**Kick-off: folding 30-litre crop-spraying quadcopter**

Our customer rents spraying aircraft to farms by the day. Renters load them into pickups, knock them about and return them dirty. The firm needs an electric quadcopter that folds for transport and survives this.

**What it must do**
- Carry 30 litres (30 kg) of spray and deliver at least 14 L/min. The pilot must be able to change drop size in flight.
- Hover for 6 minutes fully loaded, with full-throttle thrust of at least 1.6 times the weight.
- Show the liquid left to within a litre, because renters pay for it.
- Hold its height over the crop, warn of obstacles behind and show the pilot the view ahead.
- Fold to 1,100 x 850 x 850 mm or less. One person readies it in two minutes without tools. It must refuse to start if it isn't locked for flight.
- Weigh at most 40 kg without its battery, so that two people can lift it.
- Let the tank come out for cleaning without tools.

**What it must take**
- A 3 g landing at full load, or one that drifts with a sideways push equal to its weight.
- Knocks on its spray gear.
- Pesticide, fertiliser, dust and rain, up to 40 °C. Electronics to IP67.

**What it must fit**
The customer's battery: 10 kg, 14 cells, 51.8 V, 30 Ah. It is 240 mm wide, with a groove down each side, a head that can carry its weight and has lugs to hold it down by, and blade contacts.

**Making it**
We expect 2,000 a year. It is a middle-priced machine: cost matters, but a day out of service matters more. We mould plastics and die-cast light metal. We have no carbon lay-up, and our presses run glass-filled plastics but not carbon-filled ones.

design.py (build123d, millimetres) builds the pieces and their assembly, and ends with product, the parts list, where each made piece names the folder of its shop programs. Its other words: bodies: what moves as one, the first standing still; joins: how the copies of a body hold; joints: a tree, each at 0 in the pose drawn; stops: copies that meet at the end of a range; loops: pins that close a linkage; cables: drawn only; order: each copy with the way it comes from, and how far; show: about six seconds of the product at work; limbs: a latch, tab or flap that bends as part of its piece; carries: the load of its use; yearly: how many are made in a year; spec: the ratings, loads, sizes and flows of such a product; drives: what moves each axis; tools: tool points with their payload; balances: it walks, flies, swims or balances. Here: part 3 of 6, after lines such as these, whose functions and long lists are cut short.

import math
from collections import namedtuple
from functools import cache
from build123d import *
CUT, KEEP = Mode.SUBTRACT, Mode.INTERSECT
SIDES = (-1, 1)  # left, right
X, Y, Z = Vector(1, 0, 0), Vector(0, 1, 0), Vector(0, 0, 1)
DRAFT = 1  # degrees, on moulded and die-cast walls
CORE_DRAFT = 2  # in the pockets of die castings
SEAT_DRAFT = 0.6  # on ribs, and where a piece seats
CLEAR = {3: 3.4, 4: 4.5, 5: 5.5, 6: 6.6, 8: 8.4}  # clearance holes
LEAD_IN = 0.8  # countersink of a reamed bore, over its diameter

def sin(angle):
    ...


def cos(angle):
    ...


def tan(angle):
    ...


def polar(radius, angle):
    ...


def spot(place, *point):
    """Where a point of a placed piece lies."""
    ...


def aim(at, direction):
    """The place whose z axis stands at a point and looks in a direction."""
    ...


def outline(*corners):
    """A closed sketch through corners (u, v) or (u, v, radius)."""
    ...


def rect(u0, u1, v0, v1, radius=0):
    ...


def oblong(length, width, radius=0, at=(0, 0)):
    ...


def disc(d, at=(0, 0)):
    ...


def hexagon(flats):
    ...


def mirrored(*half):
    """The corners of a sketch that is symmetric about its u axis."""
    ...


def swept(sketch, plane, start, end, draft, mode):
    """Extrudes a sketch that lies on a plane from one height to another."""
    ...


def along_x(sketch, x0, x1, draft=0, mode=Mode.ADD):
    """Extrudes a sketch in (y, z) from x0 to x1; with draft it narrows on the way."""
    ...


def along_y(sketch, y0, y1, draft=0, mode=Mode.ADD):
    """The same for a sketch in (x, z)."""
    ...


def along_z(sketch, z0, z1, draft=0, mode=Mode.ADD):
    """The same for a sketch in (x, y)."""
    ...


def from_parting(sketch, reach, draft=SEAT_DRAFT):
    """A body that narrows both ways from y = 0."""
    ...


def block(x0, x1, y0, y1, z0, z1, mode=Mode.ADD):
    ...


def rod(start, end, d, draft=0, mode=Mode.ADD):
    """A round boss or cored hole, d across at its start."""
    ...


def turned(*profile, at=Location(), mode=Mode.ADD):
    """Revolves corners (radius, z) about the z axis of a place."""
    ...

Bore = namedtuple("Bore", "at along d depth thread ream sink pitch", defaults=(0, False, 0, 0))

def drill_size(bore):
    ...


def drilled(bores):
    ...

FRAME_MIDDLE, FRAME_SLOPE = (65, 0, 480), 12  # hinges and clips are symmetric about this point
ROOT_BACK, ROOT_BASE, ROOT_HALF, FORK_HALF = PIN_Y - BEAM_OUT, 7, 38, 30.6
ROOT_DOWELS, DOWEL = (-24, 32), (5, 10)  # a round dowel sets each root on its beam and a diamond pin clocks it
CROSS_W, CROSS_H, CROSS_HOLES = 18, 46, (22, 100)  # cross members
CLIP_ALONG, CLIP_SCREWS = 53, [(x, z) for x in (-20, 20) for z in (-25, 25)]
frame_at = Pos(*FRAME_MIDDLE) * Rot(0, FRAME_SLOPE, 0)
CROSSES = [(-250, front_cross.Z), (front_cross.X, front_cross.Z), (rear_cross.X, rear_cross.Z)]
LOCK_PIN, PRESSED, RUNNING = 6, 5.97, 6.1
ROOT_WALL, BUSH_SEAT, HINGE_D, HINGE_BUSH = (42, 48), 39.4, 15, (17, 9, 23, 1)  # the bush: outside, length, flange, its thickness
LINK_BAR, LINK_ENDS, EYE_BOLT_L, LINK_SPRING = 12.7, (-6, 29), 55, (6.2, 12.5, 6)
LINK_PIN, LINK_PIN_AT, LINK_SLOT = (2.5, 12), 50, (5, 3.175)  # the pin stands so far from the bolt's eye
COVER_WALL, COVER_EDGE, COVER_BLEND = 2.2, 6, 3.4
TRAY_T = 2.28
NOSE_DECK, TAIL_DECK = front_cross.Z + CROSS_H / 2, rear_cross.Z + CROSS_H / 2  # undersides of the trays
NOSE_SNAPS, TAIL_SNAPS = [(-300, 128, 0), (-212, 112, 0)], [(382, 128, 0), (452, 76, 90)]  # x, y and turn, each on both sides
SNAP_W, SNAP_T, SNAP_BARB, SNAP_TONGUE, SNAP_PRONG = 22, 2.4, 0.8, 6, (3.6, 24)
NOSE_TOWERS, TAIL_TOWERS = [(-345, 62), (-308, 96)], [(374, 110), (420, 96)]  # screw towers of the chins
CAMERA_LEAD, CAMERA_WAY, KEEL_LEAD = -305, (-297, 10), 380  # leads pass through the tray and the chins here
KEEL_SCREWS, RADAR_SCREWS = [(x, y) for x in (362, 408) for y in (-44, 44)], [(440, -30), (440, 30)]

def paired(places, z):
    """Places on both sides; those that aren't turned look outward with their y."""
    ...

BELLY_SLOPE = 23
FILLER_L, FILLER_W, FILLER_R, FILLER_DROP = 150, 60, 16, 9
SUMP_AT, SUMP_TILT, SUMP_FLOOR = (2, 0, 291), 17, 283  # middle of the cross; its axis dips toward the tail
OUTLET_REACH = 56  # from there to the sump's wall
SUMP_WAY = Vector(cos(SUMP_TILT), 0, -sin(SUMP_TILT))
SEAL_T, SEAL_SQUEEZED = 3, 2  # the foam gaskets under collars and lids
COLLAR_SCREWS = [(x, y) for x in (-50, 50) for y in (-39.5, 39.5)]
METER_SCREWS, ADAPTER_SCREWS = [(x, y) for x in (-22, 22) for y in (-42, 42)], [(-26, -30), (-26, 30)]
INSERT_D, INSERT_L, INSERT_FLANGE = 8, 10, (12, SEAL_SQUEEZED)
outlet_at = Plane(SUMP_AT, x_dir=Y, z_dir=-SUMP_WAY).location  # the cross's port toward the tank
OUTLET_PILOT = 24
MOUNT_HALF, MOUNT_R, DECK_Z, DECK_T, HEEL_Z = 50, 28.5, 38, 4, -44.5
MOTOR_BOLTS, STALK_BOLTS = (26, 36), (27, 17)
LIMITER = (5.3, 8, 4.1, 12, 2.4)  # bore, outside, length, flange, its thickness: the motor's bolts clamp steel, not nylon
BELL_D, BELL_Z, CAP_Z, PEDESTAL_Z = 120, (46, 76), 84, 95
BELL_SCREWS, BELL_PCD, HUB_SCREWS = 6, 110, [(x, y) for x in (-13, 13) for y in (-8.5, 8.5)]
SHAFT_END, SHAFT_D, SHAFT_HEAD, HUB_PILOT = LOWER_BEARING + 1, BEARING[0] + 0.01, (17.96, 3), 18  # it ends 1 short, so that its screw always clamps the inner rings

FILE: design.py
# ---------------------------------------------------------------- propeller
# A blade pulls 2.6 kN in a loaded hover and 5.5 kN at peak torque; with the lift it then bears 27 and 45 MPa, and moist nylon breaks at 110.
# Its root is moulded round a die-cast tang, which keeps the walls even and takes most of the pull; the nylon eye alone would bear 68 MPa at most
# The tang's bronze sleeve swings on a steel bush that a shoulder screw clamps between the hub plates; a wave washer sets the friction
PROP_D, BLADE_PIN, BLADE_EYE, BLADE_ROOT, PLATE_T = 1050, 40, 46, 15, 5.8
BLADE_BUSH, BLADE_WASHER, BLADE_SPRING = (10, 16, 18), (16.3, 24, 1.2), (16.5, 24, 0.6)
BLADE_SLEEVE, TANG_EYE, TANG_T, TANG_KEY, TANG_KEYS = (16.06, 20, BLADE_ROOT), 38, 6, 6, (31, 42, 53)  # the nylon flows through the keys' holes
TANG = [(8, 13, -13, 0, 5.4), (22, 13, -13, 0, 5.4), (38, 14, -14, 5, 4.4), (54, 18, -14, 11, 3), (78, 26, -1, 14, 1.6)]  # like the blade's sections below
TANG_DRAFT, TANG_BORE = 3, Bore((0, 0, TANG_T / 2), -Z, BLADE_SLEEVE[1] - 0.03, TANG_T + 1, ream=True)
SHOULDER, SHOULDER_HEAD, SHOULDER_THREAD = (9.97, 28), (16, 4), 11
HUB_Z = PEDESTAL_Z + 2 * PLATE_T + BLADE_BUSH[2]
BLADE_Z = HUB_Z - PLATE_T - BLADE_WASHER[2] - BLADE_ROOT / 2
PROP_ANGLE = 90
# From the blade's bolt: distance, leading edge, trailing edge, pitch angle, thickness. The sections are thickest at a fifth of their chord,
# which brings their mass near the lift: the blade would not diverge in twist below 6000 rpm, and the speed controller allows 4920
BLADE = [(12, 17.5, -17.5, 0, 13.6), (30, 17, -18, 3, 13), (54, 22, -28, 12, 9.6), (80, 31, -45, 18, 5.7), (112, 35, -53, 18, 4.9), (150, 33, -48, 16, 4.9), (195, 29, -40, 13.5, 4.9),
         (245, 25, -32, 11.5, 4.9), (300, 21, -26, 10, 4.8), (360, 17, -21, 8.5, 4.5), (424, 14, -16, 7, 3.8), (PROP_D / 2 - BLADE_PIN, 11, -12, 6, 2.5)]
NECK_SHAPE, WING_SHAPE = [(0, 0), (0.12, 0.7), (0.5, 1), (0.88, 0.7), (1, 0)], [(0, 0), (0.04, 0.65), (0.22, 1), (0.6, 0.65), (1, 0)]  # shares of chord and of thickness
EYE_FLAT = (145, 0.5)  # angle from the blade and depth: the mould's gate packs the root through this
NECK_END, CAMBER, BLADE_EDGE = 80, 0.035, 0.9  # the edges end in a land
HUB_FLUTE = (17, 8, 3.5, 21.5, 1.5)  # length, width, corner, distance from the shaft, depth
HUB_BORES = [Bore((x, 0, 0), Z, d, PLATE_T + 1, ream=True, sink=d + LEAD_IN) for x, d in ((0, HUB_PILOT), (-BLADE_PIN, BLADE_BUSH[0]), (BLADE_PIN, BLADE_BUSH[0]))]


def hub_plate_casting():
    with BuildPart() as plate:
        middle = PLATE_T + BLADE_BUSH[2] / 2
        along_z(outline(*mirrored((-BLADE_PIN - 14, 13.5, 12.5), (0, 17, 60), (BLADE_PIN + 14, 13.5, 12.5))), PLATE_T, 0, CORE_DRAFT)
        for end in SIDES:
            along_z(oblong(*HUB_FLUTE[:3], (end * HUB_FLUTE[3], 0)), 0, HUB_FLUTE[4], 10, CUT)
        for x, y in HUB_SCREWS:
            rod((x, y, PLATE_T - 1), (x, y, middle), 9.2, CORE_DRAFT)
            rod((x, y, middle), (x, y, 0), CLEAR[4] + 0.8, CORE_DRAFT, CUT)
        for bore in HUB_BORES:
            rod(Vector(bore.at) + Z * PLATE_T, bore.at, bore.d - 0.7, CORE_DRAFT, CUT)
    return plate.part


def make_hub_plate():
    with BuildPart() as plate:
        add(hub_plate_casting())
        drilled(HUB_BORES)
    return plate.part


def blade_skin(k, x, lead, trail, pitch, thick):
    """Points of a section's back (k = 1), camber line (0) or face (-1). Its mass lies on the line of the pull."""
    wing = min((x - BLADE[0][0]) / (NECK_END - BLADE[0][0]), 1)
    shares = [Vector(neck) * (1 - wing) + Vector(outer) * wing for neck, outer in zip(NECK_SHAPE, WING_SHAPE)]
    camber = CAMBER * (lead - trail) * min(pitch / 10, 1)
    return [Vector(x, y := lead + (trail - lead) * t, y * tan(pitch) - camber * (1 - 2 * t) ** 2 + k * (BLADE_EDGE + (thick - BLADE_EDGE) * full) / 2) for t, full, _ in shares]


def blade_section(*row):
    top, bottom = blade_skin(1, *row), blade_skin(-1, *row)
    return Face(Wire([Edge.make_spline(top), Edge.make_line(top[-1], bottom[-1]), Edge.make_spline(bottom[::-1]), Edge.make_line(bottom[0], top[0])]))


def tang_section_at(x, pitch):
    return Plane.YZ.offset(x).location * Rot(0, 0, pitch)


def tang_section(x, lead, trail, pitch, thick):
    return tang_section_at(x, pitch) * outline(*mirrored((lead, 0), (lead - thick / 3, thick / 2, thick / 3), (trail + thick / 3, thick / 2, thick / 3), (trail, 0)))


def tang_casting():
    with BuildPart() as tang:
        loft([tang_section(*row) for row in TANG], ruled=True)
        turned(*mirrored((0, TANG_T / 2), (TANG_EYE / 2 - 0.3, TANG_T / 2, 1.5), (TANG_EYE / 2, 0)))
        for x, d in ((0, TANG_BORE.d - 0.7), *((x, TANG_KEY) for x in TANG_KEYS)):  # cored from both sides
            turned(*mirrored((0, TANG_T), (d / 2 + TANG_T * tan(TANG_DRAFT), TANG_T), (d / 2, 0)), at=Pos(x, 0, 0), mode=CUT)
    return tang.part


def make_tang_ccw():
    with BuildPart() as tang:
        add(tang_casting())
        drilled([TANG_BORE])
    return tang.part


def make_tang_cw():
    return mirror(make_tang_ccw(), Plane.XZ)


def make_blade_ccw():
    with BuildPart() as blade:
        loft([blade_section(*row) for row in BLADE])
        turned(*mirrored((0, BLADE_ROOT / 2), (BLADE_EYE / 2 - 0.15, BLADE_ROOT / 2, 1), (BLADE_EYE / 2, 0)))
        along_z(disc(BLADE_SLEEVE[1]), -BLADE_ROOT, BLADE_ROOT, mode=CUT)
        add(tang_casting(), mode=CUT)
        angle, flat = EYE_FLAT[0], BLADE_EYE / 2 - EYE_FLAT[1]
        swept(outline(*mirrored((flat, 0), (flat - 0.15, BLADE_ROOT / 2 + 1), (BLADE_EYE, BLADE_ROOT / 2 + 1), (BLADE_EYE, 0))), Plane.XZ.rotated((0, 0, angle)), -10, 10, 0, CUT)
    return blade.part


def make_blade_cw():
    return mirror(make_blade_ccw(), Plane.XZ)


# ---------------------------------------------------------------- centrifugal nozzle
KNUCKLE_Z, KNUCKLE, KNUCKLE_FLOOR, STALK_D, STALK_FLANGE = -78, (26, 40), 11.8, 25, 3.6  # the knuckle: across, long; its bolt bears on the floors of two cups
# The stalk's tongue swings in a fork. The bolt squeezes a rubber washer on each side of it by a fifth; they hold about 5 N m, six times what the
# nozzle's weight asks lying level, so that it stays as it is set, and gives way to 27 N at the disc
KNUCKLE_WASHER, TONGUE_HALF, CHEEK_X, KNUCKLE_WALL, KNUCKLE_BOLT, KNUCKLE_HUB = (10.8, 25, 1.5), 7, 8.15, 3, 5, (11, 0.9)
KNUCKLE_ROOM, NOZZLE_SWING, STOP_EAR = KNUCKLE[0] / 2 + 0.6, 50, (17, 4)  # an ear on each side of the tongue ends the swing on the fork's neck: reach, thickness
HOUSING_Z, HOUSING_D, FEED_X, FEED_D = (-252, -188), (44, 52), 39, 16
FEED_BORE, FEED_GROOVE, DRIP_D = 8, (9, 3.4), 7  # 8 litres a minute pass at 4.5 m/s or less
HOUSING_SCREWS = [polar(26, 45 + 90 * k) for k in range(4)]
GASKET_T, NOZZLE_PLATE_T, DRIP_X, ATOMISER_SCREWS = 2, 5.2, 12, [(0, -12), (0, 12)]
PLATE_Z = HOUSING_Z[0] - GASKET_T * 0.75  # the gasket, of 40 Shore A, is squeezed by a quarter, and follows the plate where it overhangs its screws
DISC_D, DISC_TOP, DISC_HUB, DISC_SHAFT, DISC_FLAT = 86, -260, 11, 6, 2.4
LEAD_Z = -112
LEAD_WINDOW = [(k * y, LEAD_Z + k * z) for k in SIDES for y, z in ((1.5, -10.5), (4, -8), (4, 8), (1.5, 10.5))]


def knuckle_outline(top, radius=KNUCKLE[0] / 2):
    """In y and z: a disc on the knuckle's axis, whose flanks run to a corner (half width, height over the axis) on each side."""
    half, high = top
    angle = math.degrees(math.atan2(abs(high), half) - math.acos(radius / math.hypot(half, high)))
    y, z = polar(radius, angle)
    flanks = [(k * u, KNUCKLE_Z + math.copysign(1, high) * v) for k, u, v in ((1, y, z), (1, half, abs(high)), (-1, half, abs(high)), (-1, y, z))]
    return disc(2 * radius, (0, KNUCKLE_Z)) + outline(*flanks)


def make_knuckle_fork():
    with BuildPart() as fork:
        r, roof, end = STALK_D / 2, KNUCKLE_Z + KNUCKLE_ROOM, KNUCKLE[1] / 2
        add(from_parting(rect(-33.5, 33.5, HEEL_Z - STALK_FLANGE - 0.2, HEEL_Z + 2), STALK_BOLTS[1] + 6))
        block(-40, 40, -30, 30, HEEL_Z, HEEL_Z + 3, CUT)
        turned((0, roof - 0.5), (r, roof - 0.5), (r, HEEL_Z - 6.4), (r + 3.5, HEEL_Z - 2.9), (0, HEEL_Z - 2.9))
        along_x(knuckle_outline((7, KNUCKLE_ROOM + 7)), -KNUCKLE_FLOOR, KNUCKLE_FLOOR)
        for k in SIDES:
            rod((k * (KNUCKLE_FLOOR - 1), 0, KNUCKLE_Z), (k * end, 0, KNUCKLE_Z), KNUCKLE[0] - 0.4, DRAFT)
            add(from_parting(outline((k * (r - 2), roof - 2), (k * (end - 1), roof - 2), (k * (end - 1), roof - 0.6), (k * (r - 2), roof + 12)), 1.6, 3))  # shoulder
            rod((k * end, 0, KNUCKLE_Z), (k * KNUCKLE_FLOOR, 0, KNUCKLE_Z), KNUCKLE[0] - 2 * KNUCKLE_WALL, DRAFT, CUT)
        with BuildPart(mode=Mode.PRIVATE) as seat:  # keeps the nut from turning
            rod((KNUCKLE_FLOOR - 1, 0, KNUCKLE_Z), (KNUCKLE_FLOOR + 3, 0, KNUCKLE_Z), 13.4, DRAFT)
            along_x(Pos(0, KNUCKLE_Z) * hexagon(8.25), KNUCKLE_FLOOR, end, mode=CUT)
        add(seat.part)
        for side in SIDES:
            flare = KNUCKLE[0] * tan(SEAT_DRAFT)
            along_y(rect(-CHEEK_X - flare, CHEEK_X + flare, KNUCKLE_Z - KNUCKLE[0], roof + flare), side * KNUCKLE[0], 0, SEAT_DRAFT, CUT)
        rod((0, 0, HEEL_Z), (0, 0, roof + KNUCKLE_WALL), STALK_D - 2 * KNUCKLE_WALL, DRAFT, CUT)
        rod((-end, 0, KNUCKLE_Z), (end, 0, KNUCKLE_Z), KNUCKLE_BOLT + 0.2, mode=CUT)
        for i in SIDES:
            for side in SIDES:
                rod((i * STALK_BOLTS[0], side * STALK_BOLTS[1], HEEL_Z), (i * STALK_BOLTS[0], side * STALK_BOLTS[1], HEEL_Z - 5), CLEAR[4], mode=CUT)
    return fork.part


TONGUE_FOOT = (9.6, -KNUCKLE_ROOM - 2)


def tongue_pocket(rim=KNUCKLE_WALL):
    return knuckle_outline((TONGUE_FOOT[0] - rim, TONGUE_FOOT[1]), KNUCKLE[0] / 2 - rim) - rect(-20, 20, KNUCKLE_Z - 30, KNUCKLE_Z - KNUCKLE_ROOM)


def make_nozzle_stalk():
    with BuildPart() as stalk:
        low, r, top = HOUSING_Z[1], STALK_D / 2, KNUCKLE_Z - KNUCKLE_ROOM
        turned((0, low), (29.5, low), (29.5, low + STALK_FLANGE), (22, low + STALK_FLANGE + 0.15), (r, low + 22, 12), (r - 0.3, top - 1.2), (TONGUE_HALF - 1, top), (0, top))
        along_x(knuckle_outline(TONGUE_FOOT), -TONGUE_HALF, TONGUE_HALF)
        reach, thick = STOP_EAR
        y, z = polar(reach, math.degrees(math.asin((KNUCKLE_ROOM + 0.1) / reach)) - NOZZLE_SWING)
        with BuildPart(mode=Mode.PRIVATE) as ears:
            add(from_parting(oblong(thick, 40, at=(0, KNUCKLE_Z)), reach + 1, DRAFT))
            along_x(outline(*[(k * u, KNUCKLE_Z + v) for k in SIDES for u, v in ((11, z + 0.5), (y, z), (y, z - 3), (10.5, -9))[::k]]), -thick, thick, mode=KEEP)
        add(ears.part)
        for k in SIDES:
            along_x(tongue_pocket(), k * TONGUE_HALF, k * KNUCKLE_WALL / 2, DRAFT, CUT)
            rod((0, 0, KNUCKLE_Z), (k * (TONGUE_HALF + KNUCKLE_HUB[1]), 0, KNUCKLE_Z), KNUCKLE_HUB[0] + 0.15, SEAT_DRAFT)  # its end holds a washer
        rod((-r, 0, KNUCKLE_Z), (r, 0, KNUCKLE_Z), KNUCKLE_BOLT + 0.25, mode=CUT)
        turned((0, low), (19.5, low), (19, low + 3), (r - 2.3, low + 21, 12), (r - 3.2, top - KNUCKLE_WALL - 0.4, 1.5), (0, top - KNUCKLE_WALL), mode=CUT)
        along_x(outline(*LEAD_WINDOW), r + 1, 4, DRAFT, CUT)
        for x, y in HOUSING_SCREWS:
            rod((x, y, low), (x, y, low + 4), CLEAR[3], mode=CUT)
    return stalk.part


def nozzle_outline(grow=0.0):
    return disc(HOUSING_D[1] + 2 * grow) + rect(20, FEED_X, -7 - grow, 7 + grow) + [disc(FEED_D + 2 * grow, (FEED_X, 0)), *(disc(7 + 2 * grow, at) for at in HOUSING_SCREWS)]


def housing_section():
    return nozzle_outline() - disc(HOUSING_D[0]) - disc(FEED_BORE, (FEED_X, 0))  # the liquid runs down the side channel and cools the motor


HOUSING_BORES = [*(Bore((x, y, z), Z * k, 3, 11, 8) for x, y in HOUSING_SCREWS for z, k in zip(HOUSING_Z, (1, -1))), Bore((FEED_X, 0, HOUSING_Z[1]), -Z, 10, 14, 10, pitch=1)]


def make_nozzle_housing():
    with BuildPart() as housing:
        along_z(housing_section(), *HOUSING_Z)
        drilled(HOUSING_BORES)
    return housing.part


PLATE_SHAPE = [(-30, -30, 22), (16, -30, 20), (FEED_X + 9, -7, 6), (FEED_X + 9, 7, 6), (16, 30, 20), (-30, 30, 22)]
GASKET_HOLES = [((0, 0), 9), ((FEED_X, 0), FEED_BORE), *((at, CLEAR[3]) for at in HOUSING_SCREWS + ATOMISER_SCREWS)]


def nozzle_gasket_flat():
    return outline(*PLATE_SHAPE) - [disc(d, at) for at, d in GASKET_HOLES]


def make_nozzle_gasket():
    with BuildPart() as gasket:
        along_z(nozzle_gasket_flat(), 0, GASKET_T)
    return gasket.part


def make_nozzle_plate():
    with BuildPart() as plate:
        along_z(outline(*PLATE_SHAPE), 0, -NOZZLE_PLATE_T, DRAFT)
        width, depth = FEED_GROOVE
        along_z(oblong(FEED_X - DRIP_X + width, width, width / 2 - 0.3, ((FEED_X + DRIP_X) / 2, 0)), 0, -depth, DRAFT, CUT)  # feed groove
        for at, d in [((0, 0), 8), ((DRIP_X, 0), DRIP_D), *GASKET_HOLES[2:]]:
            rod((*at, 0), (*at, -NOZZLE_PLATE_T), d + 0.1, SEAT_DRAFT, CUT)
    return plate.part


def flatted(d, flat):
    return disc(d) - rect(flat, d, -d, d)


def make_spray_disc():
    with BuildPart() as plate:
        r = DISC_D / 2
        turned((0, 0), (6, 0), (6.1, -3), (16, -3), (r, -8.4), (r, -10.4), (16, -5), (6.1, -5), (6, -DISC_HUB), (0, -DISC_HUB))
        for k in range(24):  # ribs fling the liquid off the rim
            with BuildPart(mode=Mode.PRIVATE) as rib:
                along_y(outline((17, -4), (r - 1, -9), (r - 1, -6.4), (17, -1.4)), -0.6, 0.6)
            add(Rot(0, 0, 15 * k) * rib.part)
        along_z(flatted(DISC_SHAFT + 0.1, DISC_FLAT + 0.05), 0, -DISC_HUB, mode=CUT)
    return plate.part


# ---------------------------------------------------------------- filler collars and lids; x toward the tail, z up the neck
COLLAR, COLLAR_Z, COLLAR_FLANGE, LID_WALL = (208, 118, 32), (0, 16.5), 3, 2.4
LID_Z, LID_PIN, LATCH_PIN, PIN_D = (17, 38), (111, 9), (-111, 31), 4
SEAL, NECK_SEAL = (180, 94, 21), (182, 98, 22)
CATCH_Z, CATCH_X, LATCH_W = 9, -112, 30  # the hook bears right under its pin, so the gasket's push doesn't turn it
VENT_X, VENT_D = -81, 6
HINGE_HALF, LUG_T, LID_LIP = 17, 4, (1.4, 3)  # the lip round the lid's rim: how proud, how high


def grown(shape, by):
    return oblong(shape[0] + 2 * by, shape[1] + 2 * by, shape[2] + by)


COLLAR_BORES = [Bore((LID_PIN[0], -HINGE_HALF, LID_PIN[1]), Y, PIN_D - 0.1, 2 * HINGE_HALF + 1)]


def collar_moulding():
    with BuildPart() as collar:
        along_z(grown(COLLAR, 0), *COLLAR_Z, SEAT_DRAFT)
        along_z(grown(COLLAR, -LID_WALL), COLLAR_Z[1], COLLAR_FLANGE, DRAFT, CUT)
        along_z(oblong(FILLER_L - 2, FILLER_W - 2, FILLER_R), 0, COLLAR_FLANGE, mode=CUT)
        for x, y in COLLAR_SCREWS:
            rod((x, y, 0), (x, y, COLLAR_FLANGE), CLEAR[4], mode=CUT)
        for side in SIDES:
            along_z(rect(COLLAR[0] / 2 - 1.5, LID_PIN[0] + 5, *sorted((side * HINGE_HALF, side * (HINGE_HALF - LUG_T)))), COLLAR_Z[0], LID_PIN[1] + 5, SEAT_DRAFT)
        along_z(rect(CATCH_X, 1.5 - COLLAR[0] / 2, -LATCH_W / 2, LATCH_W / 2), CATCH_Z, CATCH_Z + 3)
    return collar.part


def make_collar():
    with BuildPart() as collar:
        add(collar_moulding())
        drilled(COLLAR_BORES)
    return collar.part


HINGE_OUT, LATCH_OUT = HINGE_HALF + 0.4 + LUG_T, LATCH_W / 2 + 0.4 + LUG_T
LID_BORES = [Bore((LID_PIN[0], -HINGE_OUT, LID_PIN[1]), Y, PIN_D + 0.2, 2 * HINGE_OUT + 1), Bore((LATCH_PIN[0], -LATCH_OUT, LATCH_PIN[1]), Y, PIN_D - 0.1, 2 * LATCH_OUT + 1)]


def lid_body(wall):
    with BuildPart() as body:
        along_z(grown(COLLAR, -wall), LID_Z[0], LID_Z[1] - wall, CORE_DRAFT)
        fillet(body.faces().sort_by(Axis.Z)[-1].edges(), 7 - wall)
        for side in SIDES:
            along_z(oblong(150 + 2 * wall, 24 + 2 * wall, 8 + wall, (0, side * 20)), LID_Z[1], LID_Z[1] - 7 - wall, 15, CUT)
    return body.part


def lid_moulding():
    with BuildPart() as lid:
        add(lid_body(0))
        along_z(grown(COLLAR, LID_LIP[0]), LID_Z[0], LID_Z[0] + LID_LIP[1], 10)
        add(lid_body(LID_WALL), mode=CUT)
        with BuildPart(mode=Mode.PRIVATE) as skirt:  # presses on the gasket
            foot = COLLAR_FLANGE + SEAL_SQUEEZED
            along_z(grown(SEAL, 1.1), LID_Z[1] - 1.5, foot, SEAT_DRAFT)
            along_z(grown(SEAL, -0.7), foot, LID_Z[1] - 1.5, SEAT_DRAFT, CUT)
        add(skirt.part)
        wall = COLLAR[0] / 2 - 1.8
        for side in SIDES:
            across = sorted((side * HINGE_OUT, side * (HINGE_OUT - LUG_T)))
            with BuildPart(mode=Mode.PRIVATE) as lug:
                heel, low = LID_PIN[0] + 9, LID_PIN[1] - 4.4  # the heel stops the open lid against the collar
                along_z(rect(wall - 1, heel, *across), low, LID_Z[1] - 7, SEAT_DRAFT)
                along_y(outline((wall, LID_Z[0]), (LID_PIN[0] - 5, LID_Z[0]), (LID_PIN[0] - 4.4, low, 4), (heel - 0.4, low), (heel - 0.5, low + 3), (LID_PIN[0] + 4, LID_Z[0]), (wall + 2, LID_Z[1] - 7), (wall, LID_Z[1] - 7)), -30, 30, mode=KEEP)
            add(lug.part)
            along_z(rect(LATCH_PIN[0] - 5, -wall + 0.2, *sorted((side * LATCH_OUT, side * (LATCH_OUT - LUG_T)))), LID_Z[0], LATCH_PIN[1] + 4.5, SEAT_DRAFT)
        rod((VENT_X, 0, LID_Z[1]), (VENT_X, 0, LID_Z[1] - LID_WALL), VENT_D, mode=CUT)
    return lid.part


def make_lid():
    with BuildPart() as lid:
        add(lid_moulding())
        drilled(LID_BORES)
    return lid.part


def make_lid_latch():
    """About its pin."""
    with BuildPart() as latch:
        hook, reach = CATCH_Z - LATCH_PIN[1], CATCH_X - LATCH_PIN[0]
        shape = outline((-4.4, 3.6, 3), (1.6, 4.6), (3, 9), (5.6, 8.4), (4.2, 2), (4.2, -4.2, 3), (reach - 0.4, -6), (reach - 0.4, hook), (1.4, hook), (6.4, hook - 3.4), (6.4, hook - 4.4),
                        (-6, hook - 4.4), (-16.5, hook - 6), (-16.5, hook - 3.4), (-7, hook - 1.4), (-4.4, hook + 1))
        for side in SIDES:
            along_y(shape, 0, side * LATCH_W / 2, SEAT_DRAFT)
        for side in SIDES:
            rod((0, side * LATCH_W / 2, 0), (0, 0, 0), PIN_D + 0.5, SEAT_DRAFT, CUT)
    return latch.part


def lid_gasket_flat():
    return grown(COLLAR, 0.6 - LID_WALL) - grown(SEAL, -3.5)  # cut oversize, it wedges in the collar's rim


def make_lid_gasket():
    with BuildPart() as gasket:
        along_z(lid_gasket_flat(), 0, SEAL_T)
    return gasket.part


def neck_gasket_flat():
    return grown(NECK_SEAL, 0) - [oblong(FILLER_L, FILLER_W, FILLER_R), *(disc(INSERT_FLANGE[0] + 0.4, at) for at in COLLAR_SCREWS)]


def make_neck_gasket():
    with BuildPart() as gasket:
        along_z(neck_gasket_flat(), 0, SEAL_T)
    return gasket.part


STRAINER, STRAINER_DEPTH, STRAINER_WALL = (FILLER_L - 5, FILLER_W - 5, FILLER_R - 1), 36, 1.6


def make_strainer():
    with BuildPart() as strainer:
        along_z(grown(STRAINER, 0), 0, -STRAINER_DEPTH, 10)
        along_z(grown(STRAINER, 5), 0, STRAINER_WALL)
        along_z(grown(STRAINER, 0.3 - STRAINER_WALL), STRAINER_WALL, STRAINER_WALL - STRAINER_DEPTH, 10, CUT)
        for k in range(-11, 12):
            along_z(oblong(1.5, 32, at=(4.5 * k, 0)), -STRAINER_DEPTH, STRAINER_WALL - STRAINER_DEPTH, mode=CUT)
    return strainer.part


# ---------------------------------------------------------------- sump cross, unions and pumps; z runs out of a port of the cross
PORT_D, PORT_FACE, PORT_SEAT, PORT_BORE, UNION_PITCH = 36, 38, 29, 19, 2
SPIGOT_D, SPIGOT_END, RING_Z = 25, PORT_SEAT + 1.6, PORT_FACE + 1  # O-ring 20 x 2; DIN 7993 ring A25
NUT_Z, NUT_LIP = (26.5, 43.5), PORT_FACE + 2
PUMP_FACE, CHAMBER, PUMP_D, PUMP_OUTLET = 74, (42, 48), 62, 62
PUMP_SCREWS = [polar(27.5, 45 + 90 * k) for k in range(4)]
OUTLET_D, OUTLET_PITCH, OUTLET_THREAD, BARB_TIP = 14, 1.5, (35, 41), 52
PUMP_SHAFT, PUMP_FLAT, IMPELLER_Z, VANE_GAP = 6, 2.4, (61, 70), 0.7
CHAMBER_FRONT = [(9, 53), (CHAMBER[0] / 2 - 0.3, 56.5)]  # the cone that the vanes run along
cross_at = Plane(SUMP_AT, x_dir=SUMP_WAY, z_dir=SUMP_WAY.cross(Y)).location
pumps_at = [Plane(SUMP_AT, x_dir=(cos(BELLY_SLOPE), 0, sin(BELLY_SLOPE)), z_dir=Y * side).location for side in SIDES]

ports_at = [outlet_at, *pumps_at, Plane(SUMP_AT, x_dir=Y, z_dir=SUMP_WAY).location]
CROSS_PORTS = [aim((0, 0, 0), direction) for direction in (X, -X, Y, -Y)]


def make_sump_cross():
    with BuildPart() as cross:
        for port in CROSS_PORTS:
            turned((0, 0), (12.5, 0), (12.5, PORT_SEAT - 7), (PORT_D / 2, PORT_SEAT - 2), (PORT_D / 2, PORT_FACE), (0, PORT_FACE), at=port)
        for port in CROSS_PORTS:
            turned((0, 0), (PORT_BORE / 2 - 0.4, 0), (PORT_BORE / 2, PORT_SEAT), (SPIGOT_D / 2 + 0.1, PORT_SEAT), (SPIGOT_D / 2 + 0.25, PORT_FACE), (0, PORT_FACE), at=port, mode=CUT)
    return cross.part


def ribbed_nut(bore, outside, lip, ends, seat, ribs):
    with BuildPart() as nut:
        turned((bore / 2 + (seat - ends[0]) * tan(SEAT_DRAFT), ends[0]), (outside / 2, ends[0]), (outside / 2 - 0.4, ends[1], 1), (lip / 2, ends[1]), (lip / 2 + 0.05, seat), (bore / 2, seat))
        for k in range(ribs):
            along_z(Rot(0, 0, 360 * k / ribs) * rect(outside / 2 - 1, outside / 2 + outside / 20, -outside / 28, outside / 28), ends[0], ends[1] - 1.5, DRAFT)
    return nut.part


def union_nut_moulding():
    return ribbed_nut(PORT_D - 1.1 * UNION_PITCH, 45, SPIGOT_D + 0.4, NUT_Z, NUT_LIP, 18)


def make_union_nut():
    with BuildPart() as nut:
        add(union_nut_moulding())
        rod(Z * NUT_Z[0], Z * NUT_LIP, PORT_D, mode=CUT)  # thread M36 x 2 and its relief
    return nut.part


HOSE_NUT_Z = (OUTLET_THREAD[0] + 0.5, BARB_TIP)
HOSE_NUT_BORE = Bore((0, 0, HOSE_NUT_Z[0]), Z, OUTLET_D, 10.3, 7.9, pitch=OUTLET_PITCH)


def hose_nut_moulding():
    """Its lip squeezes the 10 x 8 hose onto the pump's tail, and its floor seats on the outlet's nose."""
    return ribbed_nut(12, 20, 10, HOSE_NUT_Z, HOSE_NUT_Z[0] + HOSE_NUT_BORE.depth, 10)


def make_hose_nut():
    with BuildPart() as nut:
        add(hose_nut_moulding())
        drilled([HOSE_NUT_BORE])
    return nut.part


def spigot():
    """The outside of a union's tail, with the groove for its ring."""
    r = SPIGOT_D / 2
    return [(r - 0.4, SPIGOT_END), (r, SPIGOT_END + 0.5), (r, RING_Z - 1.1), (r - 1, RING_Z - 1.1, 0.9), (r - 1, RING_Z + 1.1, 0.9), (r, RING_Z + 1.1)]


def make_tank_outlet():
    with BuildPart() as outlet:
        turned((9, SPIGOT_END), *spigot(), (SPIGOT_D / 2, OUTLET_REACH - 3.2, 1), (19, OUTLET_REACH - 3), (19, OUTLET_REACH),
               (OUTLET_PILOT / 2 - 0.2, OUTLET_REACH), (OUTLET_PILOT / 2 - 0.5, OUTLET_REACH + 2.5), (9.5, OUTLET_REACH + 2.5))
    return outlet.part


def make_sight_glass():
    with BuildPart() as glass:
        r = SPIGOT_D / 2
        turned((9.9, SPIGOT_END), (r - 0.15, SPIGOT_END), (r, PORT_FACE), (16, PORT_FACE), (16, NUT_LIP), (0, NUT_LIP), (0, PORT_FACE), (9.7, PORT_FACE))
    return glass.part


def make_pump_housing():
    with BuildPart() as housing:
        inner, outer = CHAMBER[0] / 2, CHAMBER[1] / 2
        turned((9.4, SPIGOT_END), *spigot(), (SPIGOT_D / 2, 50), (outer, 54, 2), (outer, PUMP_FACE), (inner + 2, PUMP_FACE), (inner + 2, PUMP_FACE - 1.6),
               (inner, PUMP_FACE - 1.6), (*CHAMBER_FRONT[1], 1), CHAMBER_FRONT[0])
        with BuildPart(mode=Mode.PRIVATE) as flange:
            for side in SIDES:
                along_y(rect(-PUMP_D, PUMP_D, PUMP_FACE - 4.2, PUMP_FACE + 2), 0, side * PUMP_D / 2, SEAT_DRAFT)
            along_z(disc(PUMP_D) - disc(CHAMBER[1] - 1), PUMP_FACE - 5, PUMP_FACE, mode=KEEP)
        add(flange.part)
        outlet = aim((0, 0, PUMP_OUTLET), X)
        seat = lambda r: HOSE_NUT_Z[0] + HOSE_NUT_BORE.depth + (drill_size(HOSE_NUT_BORE) / 2 - r) / tan(59)
        turned((0, inner + 0.6), (OUTLET_D / 2, inner + 0.6), (OUTLET_D / 2, OUTLET_THREAD[1]), (5.9, OUTLET_THREAD[1] + 0.6), (5.9, seat(5.9)), (4.35, seat(4.35)), (4.2, BARB_TIP), (0, BARB_TIP), at=outlet)
        turned((0, inner - 4), (2.8, inner - 4), (3.1, BARB_TIP), (0, BARB_TIP), at=outlet, mode=CUT)
        for x, y in PUMP_SCREWS:
            rod((x, y, PUMP_FACE), (x, y, PUMP_FACE - 4), CLEAR[3], mode=CUT)
    return housing.part


def make_impeller():
    with BuildPart() as impeller:
        front, back = IMPELLER_Z
        (r0, z0), (r1, z1) = CHAMBER_FRONT
        for k in range(6):
            along_z(Rot(0, 0, 60 * k) * rect(7.5, 18.5, -1, 1), back - 1, z0 + VANE_GAP, DRAFT)
        turned((r0, z0), (r1, z0), (r1, z1 + VANE_GAP), (r0, z0 + VANE_GAP), mode=CUT)
        turned((0, front), (5.2, front), (5.4, back - 2), (19, back - 2), (19, back), (0, back))
        along_z(flatted(PUMP_SHAFT + 0.3, PUMP_FLAT + 0.15), back, front, SEAT_DRAFT, CUT)
    return impeller.part


# ---------------------------------------------------------------- trays, cases and boards
BOARD_T = 1.6
# Each board: length, width, screw holes
POWER_BOARD, ADAPTER_BOARD = (84, 112, [(x, y) for x in (-36, 36) for y in (-50, 50)]), (30, 98, [(-9, -44), (-9, 44)])
SIGNAL_BOARD, LAMP_BOARD = (56, 120, [(x, y) for x in (-23, 23) for y in (-39, 39)]), (26, 14, [(0, 2)])
POWER_EARS, SIGNAL_EARS = [(x, y) for x in (-52, 52) for y in (-34, 34)], [(x, y) for x in (-21, 21) for y in (-70, 70)]
CASE_WALL, CASE_EAR, POWER_H, ADAPTER_H, BOARD_DROP = 2.2, 3, 27.5, 23.5, 8.5
POWER_AT, SIGNAL_AT, PILOT_AT, RTK_AT, RADIO_AT = (414, 0), (-215, 0), (-292, 0), (-356, 0), (-278, -76)
PILOT_SCREWS, RTK_SCREWS, RADIO_SCREWS = [(x, y) for x in (-20, 20) for y in (-46, 46)], [(0, -22), (0, 22)], [(-14, 0), (14, 0)]
SIGNAL_H, DAMPER_H = 23.5, 10
SOCKET_FACE, SOCKET_HALF, SOCKET_TOP, SOCKET_SCREWS = 334, 42, 526, [(y, 512) for y in (-32, 32)]
POWER_PLUGS, ADAPTER_PLUGS = (-17, 17), (-32, -16, 0, 16, 32)
# Sealed sockets are soldered to the boards and look out through the cases. Each: width, height, reach onto the board and past its edge, length of the plug
FLAT_SOCKET, ROUND_SOCKET = (26, 12, 18, 5, 16), (10, 10, 10, 5, 22)
KEYS = {"Spray": 180, "Sensor": 240, "Trunk": 300, "Cell": 360}  # each kind of round plug has its keyway at an angle of its own, and fits no other socket
# Every lead that runs through the frame has a round plug of its own in the nose, which passes the grommets and the tray's slots; only the nose's own loom has a flat one
LOOM_PORT, TRUNK_PORTS, CELL_PORTS = (0, 33), [(x, y) for x in (6.5, -6.5) for y in (-52, 52)], [(-19.5, -52), (-19.5, 52), (19.5, -52)]
# Cartridge fuses stand in sealed holders on the power board's back, and are changed through the case's roof: atomisers, nose, tank
FUSES, FUSE, HOLDER_D, HOLDER_SEAT, FUSE_CAP = [(-28, -31), (-6, 31), (8, -31), (-10, -31)], (6.35, 32), 15, 2, (10, 8, 5)  # the cap: thread, its length, head
HOLDER_PIN_D, HOLDER_PIN_GAP = 1.8, 8
POWER_PIN_D, POWER_PIN_GAP, POWER_PIN_Y = 4.4, 13, 49  # each arm socket's two heavy pins
POWER_PINS = [(x + k * POWER_PIN_GAP / 2, side * POWER_PIN_Y) for x in POWER_PLUGS for side in SIDES for k in SIDES]
# Two copper bars bring the battery's 300 A, 600 A for seconds, to the power board; each is soldered flat on its back, over a field of vias
BUS_BAR, BUS_Y, BUS_ENDS, BUS_SCREW = (19.05, 3), 13, (339, 424), 346
BUS_Z = TAIL_DECK + TRAY_T + POWER_H - BOARD_DROP
# No live metal is left bare: each bar ends in a tunnel of the socket, under a capped well, and a boot that is cast into the power unit seals the tunnels' mouth
BOOT_ENDS, BOOT, BOOT_BEAD, WELL_D = (356, 371.5), (51, 7.8, 3.5), (359, 0.45), 12  # the boot's section, and where and how far its bead stands proud of the mouth
BUS_BORE = Bore((BUS_SCREW, 0, BUS_BAR[1]), -Z, CLEAR[6], BUS_BAR[1] + 1)
TANK_LEAD_Y, PIGTAIL_X = -44, 36  # the tank's and the radar's leads are soldered in, and have their plugs at the far end


def make_bus_bar():
    with BuildPart() as bar:
        block(*BUS_ENDS, -BUS_BAR[0] / 2, BUS_BAR[0] / 2, 0, BUS_BAR[1])
        drilled([BUS_BORE])
    return bar.part


def boot_body():
    """About the bars' middle."""
    with BuildPart() as body:
        crest, proud = BOOT_BEAD
        for end, draft in zip(BOOT_ENDS, (14, CORE_DRAFT)):
            along_x(grown(BOOT, proud), crest, end, draft)
    return body.part


def make_bus_bar_boot():
    with BuildPart() as boot:
        add(boot_body())
        for side in SIDES:
            along_x(oblong(BUS_BAR[0] - 1, BUS_BAR[1] - 0.3, at=(side * BUS_Y, 0)), *BOOT_ENDS, mode=CUT)  # stretched over the bars
    return boot.part


def board(size, holes=()):
    with BuildPart() as plate:
        along_z(oblong(size[0], size[1], 3) - [*(disc(3.2, at) for at in size[2]), *holes], 0, BOARD_T)
    return plate.part


def make_power_board():
    holder_pins = [disc(HOLDER_PIN_D, (x, k * HOLDER_PIN_GAP / 2 - y)) for x, y in FUSES for k in SIDES]  # the board lies face down
    return board(POWER_BOARD, [disc(POWER_PIN_D, at) for at in POWER_PINS] + holder_pins)


def make_adapter_board():
    return board(ADAPTER_BOARD)


def make_signal_board():
    return board(SIGNAL_BOARD)


def make_lamp_board():
    return board(LAMP_BOARD)


LAMP_RESIN, LAMP_LEAD = (1, 2.5, 2), (-9, 2)  # the resin past the lamp board's edge, behind it and before it; where its lead comes in


def make_lamp_potting():
    """It is cast round the board in a mould; the screw's head and the cap's boss reach the board through it."""
    with BuildPart() as resin:
        edge, back, front = LAMP_RESIN
        along_z(grown((*LAMP_BOARD[:2], 3), edge), -back, BOARD_T + front)
        along_z(oblong(*LAMP_BOARD[:2], 3), 0, BOARD_T, mode=CUT)
        for at, d, top in ((LAMP_BOARD[2][0], 6.6, BOARD_T + front), (LAMP_LEAD, 3.3, 0)):
            rod((*at, -back), (*at, top), d, mode=CUT)
    return resin.part


def case_body(size, height, wall):
    with BuildPart() as body:
        along_z(oblong(size[0] + 8 - 2 * wall, size[1] + 8 - 2 * wall, 6 - wall), 0, height - wall, DRAFT)
    return body.part


def case(size, height, ears, notches=(), ports=()):
    """An open box that is screwed mouth down; the board hangs from bosses in its roof. notches: (x, y, width, height) in its walls; ports: holes in its roof."""
    with BuildPart() as box:
        add(case_body(size, height, 0))
        for x, y in ears:
            spans = [sorted((math.copysign(half + 2.5, u), u + math.copysign(5.5, u))) if abs(u) > half else (u - 6, u + 6) for u, half in ((x, size[0] / 2), (y, size[1] / 2))]
            along_z(rect(*spans[0], *spans[1], 1), 0, CASE_EAR, DRAFT)
            rod((x, y, 0), (x, y, CASE_EAR), CLEAR[4], mode=CUT)
        add(case_body(size, height, CASE_WALL), mode=CUT)
        for x, y in size[2]:
            rod((x, y, height - 1), (x, y, height - BOARD_DROP), 6, DRAFT)
            rod((x, y, height - BOARD_DROP), (x, y, height - 1.6), 2.4, mode=CUT)
        for notch in notches:
            add(case_notch(size, *notch), mode=CUT)
        for port in ports:
            along_z(port, height, height - CASE_WALL, mode=CUT)
    return box.part


def case_notch(size, x, y, width, high):
    with BuildPart() as gap:
        along_z(oblong(*((8, width) if abs(x) > size[0] / 2 else (width, 8)), at=(x, y)), 0, high, 3)
    return gap.part


POWER_FACE, SIGNAL_FACE, ADAPTER_FACE = (height - BOARD_DROP - BOARD_T for height in (POWER_H, SIGNAL_H, ADAPTER_H))  # the boards' part sides
POWER_NOTCHES = [*((x, side * (POWER_BOARD[1] / 2 + 3), FLAT_SOCKET[0] + 2.6, POWER_FACE + 0.6) for x in POWER_PLUGS for side in SIDES),
                 (-POWER_BOARD[0] / 2 - 3, 0, BOOT[0] + 3.6, POWER_H - BOARD_DROP + (BUS_BAR[1] + BOOT[1]) / 2 + 0.5),
                 (-POWER_BOARD[0] / 2 - 3, TANK_LEAD_Y, 7, POWER_FACE + 0.6), (POWER_BOARD[0] / 2 + 3, 0, 7, POWER_FACE + 0.6)]
ADAPTER_NOTCHES = [(ADAPTER_BOARD[0] / 2 + 3, y, ROUND_SOCKET[0] + 2.2, ADAPTER_FACE + 0.6) for y in ADAPTER_PLUGS]
# The sockets in their cases: z looks out on the socket's axis. Those in the nose stand on the board's back; the others lie at a board's edge
POWER_SOCKETS = [Pos(x, side * POWER_BOARD[1] / 2, POWER_FACE - FLAT_SOCKET[1] / 2) * Rot(-side * 90, 0, 0) for x in POWER_PLUGS for side in SIDES]
LOOM_SOCKETS, TRUNK_SOCKETS, CELL_SOCKETS = ([Pos(x, y, SIGNAL_FACE + BOARD_T + size[2]) for x, y in ports] for size, ports in ((FLAT_SOCKET, [LOOM_PORT]), (ROUND_SOCKET, TRUNK_PORTS), (ROUND_SOCKET, CELL_PORTS)))
ADAPTER_SOCKETS = [Pos(ADAPTER_BOARD[0] / 2, y, ADAPTER_FACE - ROUND_SOCKET[1] / 2) * Rot(0, 90, 0) for y in ADAPTER_PLUGS]
SENSOR_SOCKETS = ADAPTER_SOCKETS[2:4]  # 12 V; the others carry the battery's voltage
SPRAY_SOCKETS = ADAPTER_SOCKETS[:2] + ADAPTER_SOCKETS[4:]


def make_power_case():
    return case(POWER_BOARD, POWER_H, POWER_EARS, POWER_NOTCHES, [disc(HOLDER_D + 0.2, at) for at in FUSES])


def make_signal_case():
    ports = [(FLAT_SOCKET, LOOM_PORT), *((ROUND_SOCKET, at) for at in TRUNK_PORTS + CELL_PORTS)]
    return case(SIGNAL_BOARD, SIGNAL_H, SIGNAL_EARS, ports=[oblong(size[0] + 0.3, size[1] + 0.3, 1, at) for size, at in ports])


def make_adapter_case():
    return case(ADAPTER_BOARD, ADAPTER_H, ADAPTER_SCREWS, ADAPTER_NOTCHES)


PARTS_ROOM = (4.4, 1.3)  # what the parts and their pins take of the resin on each side of a board


def socket_rooms(size, places):
    return [place * Pos(0, 0, -size[2]) * Solid.extrude(oblong(*size[:2], 1), Z * sum(size[2:])) for place in places]


def potting(size, height, shell, notches, cast_in):
    """The resin that fills a case to its mouth, and closes its notches round the sockets."""
    with BuildPart() as resin:
        face = height - BOARD_DROP - BOARD_T
        add([case_body(size, height, CASE_WALL), *(case_notch(size, *notch) & case_body(size, height, 0) for notch in notches)])
        add(shell, mode=CUT)
        along_z(oblong(size[0], size[1], 3), face, face + BOARD_T, mode=CUT)
        along_z(oblong(size[0] - 2, size[1] - 2, 2), face - PARTS_ROOM[0], face + BOARD_T + PARTS_ROOM[1], mode=CUT)
        for x, y in size[2]:
            rod((x, y, face - 2.4), (x, y, height), 5.5, mode=CUT)
        add(cast_in, mode=CUT)
    return resin.part


def make_power_potting():
    back = Pos(-POWER_AT[0], 0, POWER_FACE + BOARD_T)
    bars = [*(back * Pos(0, side * BUS_Y) * make_bus_bar() for side in SIDES), back * Pos(0, 0, BUS_BAR[1] / 2) * boot_body()]
    leads = [Solid.make_cylinder(d / 2 + 0.1, 20, Plane((end * PIGTAIL_X, y, POWER_FACE - d / 2), z_dir=X * end)) for end, y, d in ((-1, TANK_LEAD_Y, 4), (1, 0, 3))]
    holders = [Solid.make_cylinder(HOLDER_D / 2, BOARD_DROP, Plane((x, y, POWER_FACE + BOARD_T))) for x, y in FUSES]
    return potting(POWER_BOARD, POWER_H, make_power_case(), POWER_NOTCHES, socket_rooms(FLAT_SOCKET, POWER_SOCKETS) + bars + leads + holders)


def make_signal_potting():
    return potting(SIGNAL_BOARD, SIGNAL_H, make_signal_case(), (), socket_rooms(FLAT_SOCKET, LOOM_SOCKETS) + socket_rooms(ROUND_SOCKET, TRUNK_SOCKETS + CELL_SOCKETS))


def make_adapter_potting():
    return potting(ADAPTER_BOARD, ADAPTER_H, make_adapter_case(), ADAPTER_NOTCHES, socket_rooms(ROUND_SOCKET, ADAPTER_SOCKETS))


def moved(at, holes):
    return [(at[0] + x, at[1] + y) for x, y in holes]


def both_sides(places):
    return [(x, side * y) for x, y in places for side in SIDES]


def snap_slots(places):
    """Three for each leg: the tongue's, and one for each prong, in which it can give."""
    tongue, half, edge = SNAP_TONGUE / 2 + 0.2, SNAP_T / 2 + 0.2, SNAP_W / 2 - SNAP_BARB + 0.1
    return [place * rect(*span, -half, half) for place in paired(places, 0) for span in ((-tongue, tongue), (tongue + TRAY_T, edge), (-edge, -tongue - TRAY_T))]


NOSE_TRAY_BOLTS, FRONT_CELL_BOLTS, TAIL_TRAY_BOLTS = (both_sides([(x, y)]) for (x, _), y in zip(CROSSES, (CROSS_HOLES[1], CROSS_HOLES[0], CROSS_HOLES[1])))
NOSE_WAYS, TAIL_WAYS = [(-204, -92), (-204, 92), (-305, 0)], [(471, 0)]  # leads pass through these
LEAD_HOLE, LEAD_SLOT = 12, (36, 18, 6)  # lined with a grommet and with edge trim


def nose_tray_flat():
    holes = [*NOSE_TRAY_BOLTS, *FRONT_CELL_BOLTS, *both_sides(NOSE_TOWERS), *moved(PILOT_AT, PILOT_SCREWS), *moved(SIGNAL_AT, SIGNAL_EARS)]
    small = [*moved(RTK_AT, RTK_SCREWS), *moved(RADIO_AT, RADIO_SCREWS)]
    plate = outline(*mirrored((-382, 56, 10), (-322, 140, 10), (-196, 140, 6), (-153, 40, 6)))
    return plate - [*(disc(CLEAR[4], at) for at in holes), *(disc(CLEAR[3], at) for at in small), *snap_slots(NOSE_SNAPS), *(oblong(*LEAD_SLOT, at) for at in NOSE_WAYS[:2]), disc(LEAD_HOLE, NOSE_WAYS[2])]


def make_nose_tray():
    with BuildPart() as tray:
        along_z(nose_tray_flat(), 0, TRAY_T)
    return tray.part


TRAY_BEND, TRAY_K = 2.5, 0.43
BEND_START = SOCKET_FACE + TRAY_T + TRAY_BEND
SOCKET_WINDOW = (-28.5, 28.5, 462, 486)  # the socket's insulating shroud passes through it; nothing live comes within 5 of the tray


def tail_tray_plate():
    holes = [*TAIL_TRAY_BOLTS, *both_sides(TAIL_TOWERS), *moved(POWER_AT, POWER_EARS)]
    plate = outline(*mirrored((BEND_START, SOCKET_HALF), (BEND_START + 3, SOCKET_HALF), (BEND_START + 3, SOCKET_HALF + 3), (BEND_START - 2, SOCKET_HALF + 3), (BEND_START - 2, 112, 4), (362, 140, 6), (410, 140, 8), (466, 92, 8), (484, 48, 8)))
    return plate - [*(disc(CLEAR[4], at) for at in holes), *snap_slots(TAIL_SNAPS), *(disc(LEAD_HOLE, at) for at in TAIL_WAYS)]


def socket_wall():
    """The tray's upright flange, in y and z."""
    low = TAIL_DECK + TRAY_T + TRAY_BEND
    return outline((-SOCKET_HALF, low), (SOCKET_HALF, low), (SOCKET_HALF, SOCKET_TOP - 4, 4), (-SOCKET_HALF, SOCKET_TOP - 4, 4)) - [rect(*SOCKET_WINDOW, 2), *(disc(CLEAR[4], at) for at in SOCKET_SCREWS)]


def make_tail_tray():
    with BuildPart() as tray:
        along_z(tail_tray_plate(), 0, TRAY_T)
        along_x(Pos(0, -TAIL_DECK) * socket_wall(), SOCKET_FACE, SOCKET_FACE + TRAY_T)
        centre = (BEND_START, TRAY_T + TRAY_BEND)
        along_y((disc(2 * (TRAY_BEND + TRAY_T), centre) - disc(2 * TRAY_BEND, centre)) & rect(SOCKET_FACE - 1, BEND_START, -1, centre[1]), -SOCKET_HALF, SOCKET_HALF)
    return tray.part


CELL_X, CELL_Z, CELL_BUTTON, CELL_PLATE_T = (113, 168), (508, 526), 132, 3.04
CELL_SCREWS = [(x, 517) for x in (148, 161)]
PLATE_SCREWS = [(p.X, p.Z) for x, z in CLIP_SCREWS for p in [spot(frame_at, CLIP_ALONG + x, 0, z)]]


def cell_plate_flat():
    plate = outline((84, 441, 4), (138, 430, 4), (CELL_X[1], 494, 4), (CELL_X[1], CELL_Z[1], 2), (CELL_X[0], CELL_Z[1], 2), (95, 503, 4))
    return Pos(-CELL_BUTTON, -FRAME_MIDDLE[2]) * (plate - [disc(CLEAR[4], at) for at in PLATE_SCREWS + CELL_SCREWS])


def make_cell_plate():
    with BuildPart() as plate:
        along_z(cell_plate_flat(), 0, CELL_PLATE_T)
    return plate.part


KEEL, KEEL_H, TERRAIN_SCREWS = (348, 420, -58, 58), 24, [(KEEL_LEAD, -26), (KEEL_LEAD, 26)]  # the keel carries the terrain radar


def keel_body(wall):
    with BuildPart() as body:
        along_z(rect(KEEL[0] + wall, KEEL[1] - wall, KEEL[2] + wall, KEEL[3] - wall, 10 - wall), 0, wall - KEEL_H, 4)
        fillet(body.faces().sort_by(Axis.Z)[0].edges(), COVER_BLEND - wall)
    return body.part


def make_tail_keel():
    with BuildPart() as keel:
        floor = COVER_WALL - KEEL_H
        add(keel_body(0))
        add(keel_body(COVER_WALL), mode=CUT)
        for x, y in KEEL_SCREWS:
            turned((1.25, floor), (1.5, 0), (3.3, 0), (3.6, floor, 1.1), (5, floor), (5, floor - 1), (0, floor - 1), (0, floor), at=Pos(x, y, 0))
        for x, y, d in [*((x, y, CLEAR[4]) for x, y in TERRAIN_SCREWS), (KEEL_LEAD, 0, 14)]:
            rod((x, y, floor), (x, y, -KEEL_H), d, mode=CUT)
    return keel.part


# ---------------------------------------------------------------- standard parts
HEADS = {"ISO4762": {3: (5.5, 3, 2.5), 4: (7, 4, 3), 5: (8.5, 5, 4), 6: (10, 6, 5)}, "ISO7380": {3: (5.7, 1.65, 2), 4: (7.6, 2.2, 2.5), 6: (10.5, 3.3, 4), 8: (14, 4.4, 5)},
         "LOWHEAD": {6: (10, 1.5, 3)}, "TAPPING": {2.9: (5.5, 2.4, 2), 3.5: (6.6, 2.9, 2.5)}}  # across, high, key
NUTS = {"ISO10511": {3: (5.5, 2.4, 4), 4: (7, 3.2, 5), 5: (8, 4.7, 6.2), 6: (10, 5.2, 7), 8: (13, 6.8, 9.2)}, "ISO4035": {6: (10, 3.2, 3.2)}}  # flats, hexagon, overall


def sizes_of(designation):
    kind, size = designation.split()
    return kind, *(float(number) for number in size.lstrip("M").split("x"))


def make_screw(kind, d, length):
    across, high, key = HEADS[kind][d]
    r, big = d / 2, across / 2
    shank = [(0, -length), (0.1 * d, -length), (r, 0.8 * d - length)] if kind == "TAPPING" else [(0, -length), (r - 0.45, -length), (r, 0.45 - length)]
    head = {"ISO4762": [(r, 0), (big, 0), (big, 0.9 * high), (0.9 * big, high)], "ISO7380": [(r, 0), (big, 0), (big, 0.15 * high), (0.85 * big, 0.6 * high), (0.45 * big, high)],
            "LOWHEAD": [(r, 0), (big, 0), (big, high)], "TAPPING": [(r, 0), (big, 0), (big, 0.55 * high), (0.68 * big, high)]}[kind]
    with BuildPart() as screw:
        turned(*shank, *head, (0, high))
        along_z(hexagon(key), high, 0.45 * high, mode=CUT)
    return screw.part


def make_nut(kind, d):
    flats, high, overall = NUTS[kind][d]
    with BuildPart() as nut:
        along_z(hexagon(flats), 0, high)
        if overall > high:
            rod((0, 0, high), (0, 0, overall), 0.94 * flats, 15)
        rod((0, 0, 0), (0, 0, overall), d, mode=CUT)
    return nut.part


def make_pin(d, length):
    with BuildPart() as pin:
        turned((0, 0), (0.4 * d, 0), (d / 2, 0.1 * d), (d / 2, length - 0.1 * d), (0.4 * d, length), (0, length))
    return pin.part


def make_diamond_pin():
    """Its head, 0.02 under size, is relieved along x and bears on two lands 0.8 wide: the holes' pitch may be 0.17 out."""
    with BuildPart() as pin:
        d, length = DOWEL
        add(make_pin(d, length))
        head = outline((0.36 * d, 0), (0, 0.63 * d), (-0.36 * d, 0), (0, -0.63 * d)) & disc(d - 0.02)
        along_z(disc(2 * d) - head, ROOT_BASE - 0.5, length, mode=CUT)
    return pin.part


def make_spring_pin(d, length):
    with BuildPart() as pin:
        turned(*mirrored((0.3 * d, length / 2), (0.4 * d, length / 2), (d / 2, length / 2 - 0.2 * d)))
        block(-0.06 * d, 0.06 * d, -d, 0, -length, length, CUT)
    return pin.part


def make_ring(bore, outside, high):
    with BuildPart() as ring:
        along_z(disc(outside) - disc(bore), 0, high)
    return ring.part


def make_o_ring(bore, cord):
    with BuildPart() as ring:
        Torus((bore + cord) / 2, cord / 2)
    return ring.part


def make_standard(designation):
    kind, *size = sizes_of(designation)
    if kind in HEADS or kind in NUTS:
        return make_screw(kind, *size) if kind in HEADS else make_nut(kind, *size)
    return {"ORING": make_o_ring, "DIN6799": make_e_clip}.get(kind, make_pin)(*size)


RACE_D, THRUST_WASHER, DISC_WASHER = 20.4, (6.4, 19, 3), (3.2, 9, 0.8)


def make_e_clip(groove):
    with BuildPart() as clip:
        along_z(disc(23) - disc(groove) - rect(-0.45 * groove, 0.45 * groove, 0, 12), 0, 1.3)
    return clip.part


def make_flanged_bush():
    with BuildPart() as bush:
        r, (outside, length, flange, thick) = HINGE_D / 2 + 0.02, HINGE_BUSH
        turned((r, thick - length), (outside / 2 - 0.3, thick - length), (outside / 2, thick - length + 0.7), (outside / 2, 0), (flange / 2, 0), (flange / 2, thick), (r + 0.3, thick), (r, thick - 0.3))
    return bush.part


def make_limiter():
    with BuildPart() as limiter:
        bore, outside, length, flange, thick = LIMITER
        turned((bore / 2, 0), (outside / 2 - 0.3, 0), (outside / 2, -0.5), (outside / 2, -length), (flange / 2, -length), (flange / 2, -length - thick), (bore / 2, -length - thick))
    return limiter.part


def make_shoulder_screw():
    with BuildPart() as screw:
        (d, length), (across, high), tip = SHOULDER, SHOULDER_HEAD, -SHOULDER[1] - SHOULDER_THREAD
        turned((0, tip), (3.4, tip), (4, tip + 0.6), (4, -length), (d / 2 - 0.3, -length), (d / 2, 0.3 - length), (d / 2, 0), (across / 2, 0), (across / 2, high, 2.5), (0, high))
        along_z(hexagon(5), high, 1, mode=CUT)
    return screw.part


EYE_D, EYE_T, EYE_THREAD = 14, 7, 45


def make_eye_bolt():
    with BuildPart() as bolt:
        along_z(disc(EYE_D), -EYE_T / 2, EYE_T / 2)
        along_x(disc(6), -EYE_BOLT_L, -4)
        for x, d in ((0, RUNNING), (-LINK_PIN_AT, LINK_PIN[0])):
            along_z(disc(d, (x, 0)), -EYE_T, EYE_T, mode=CUT)
    return bolt.part
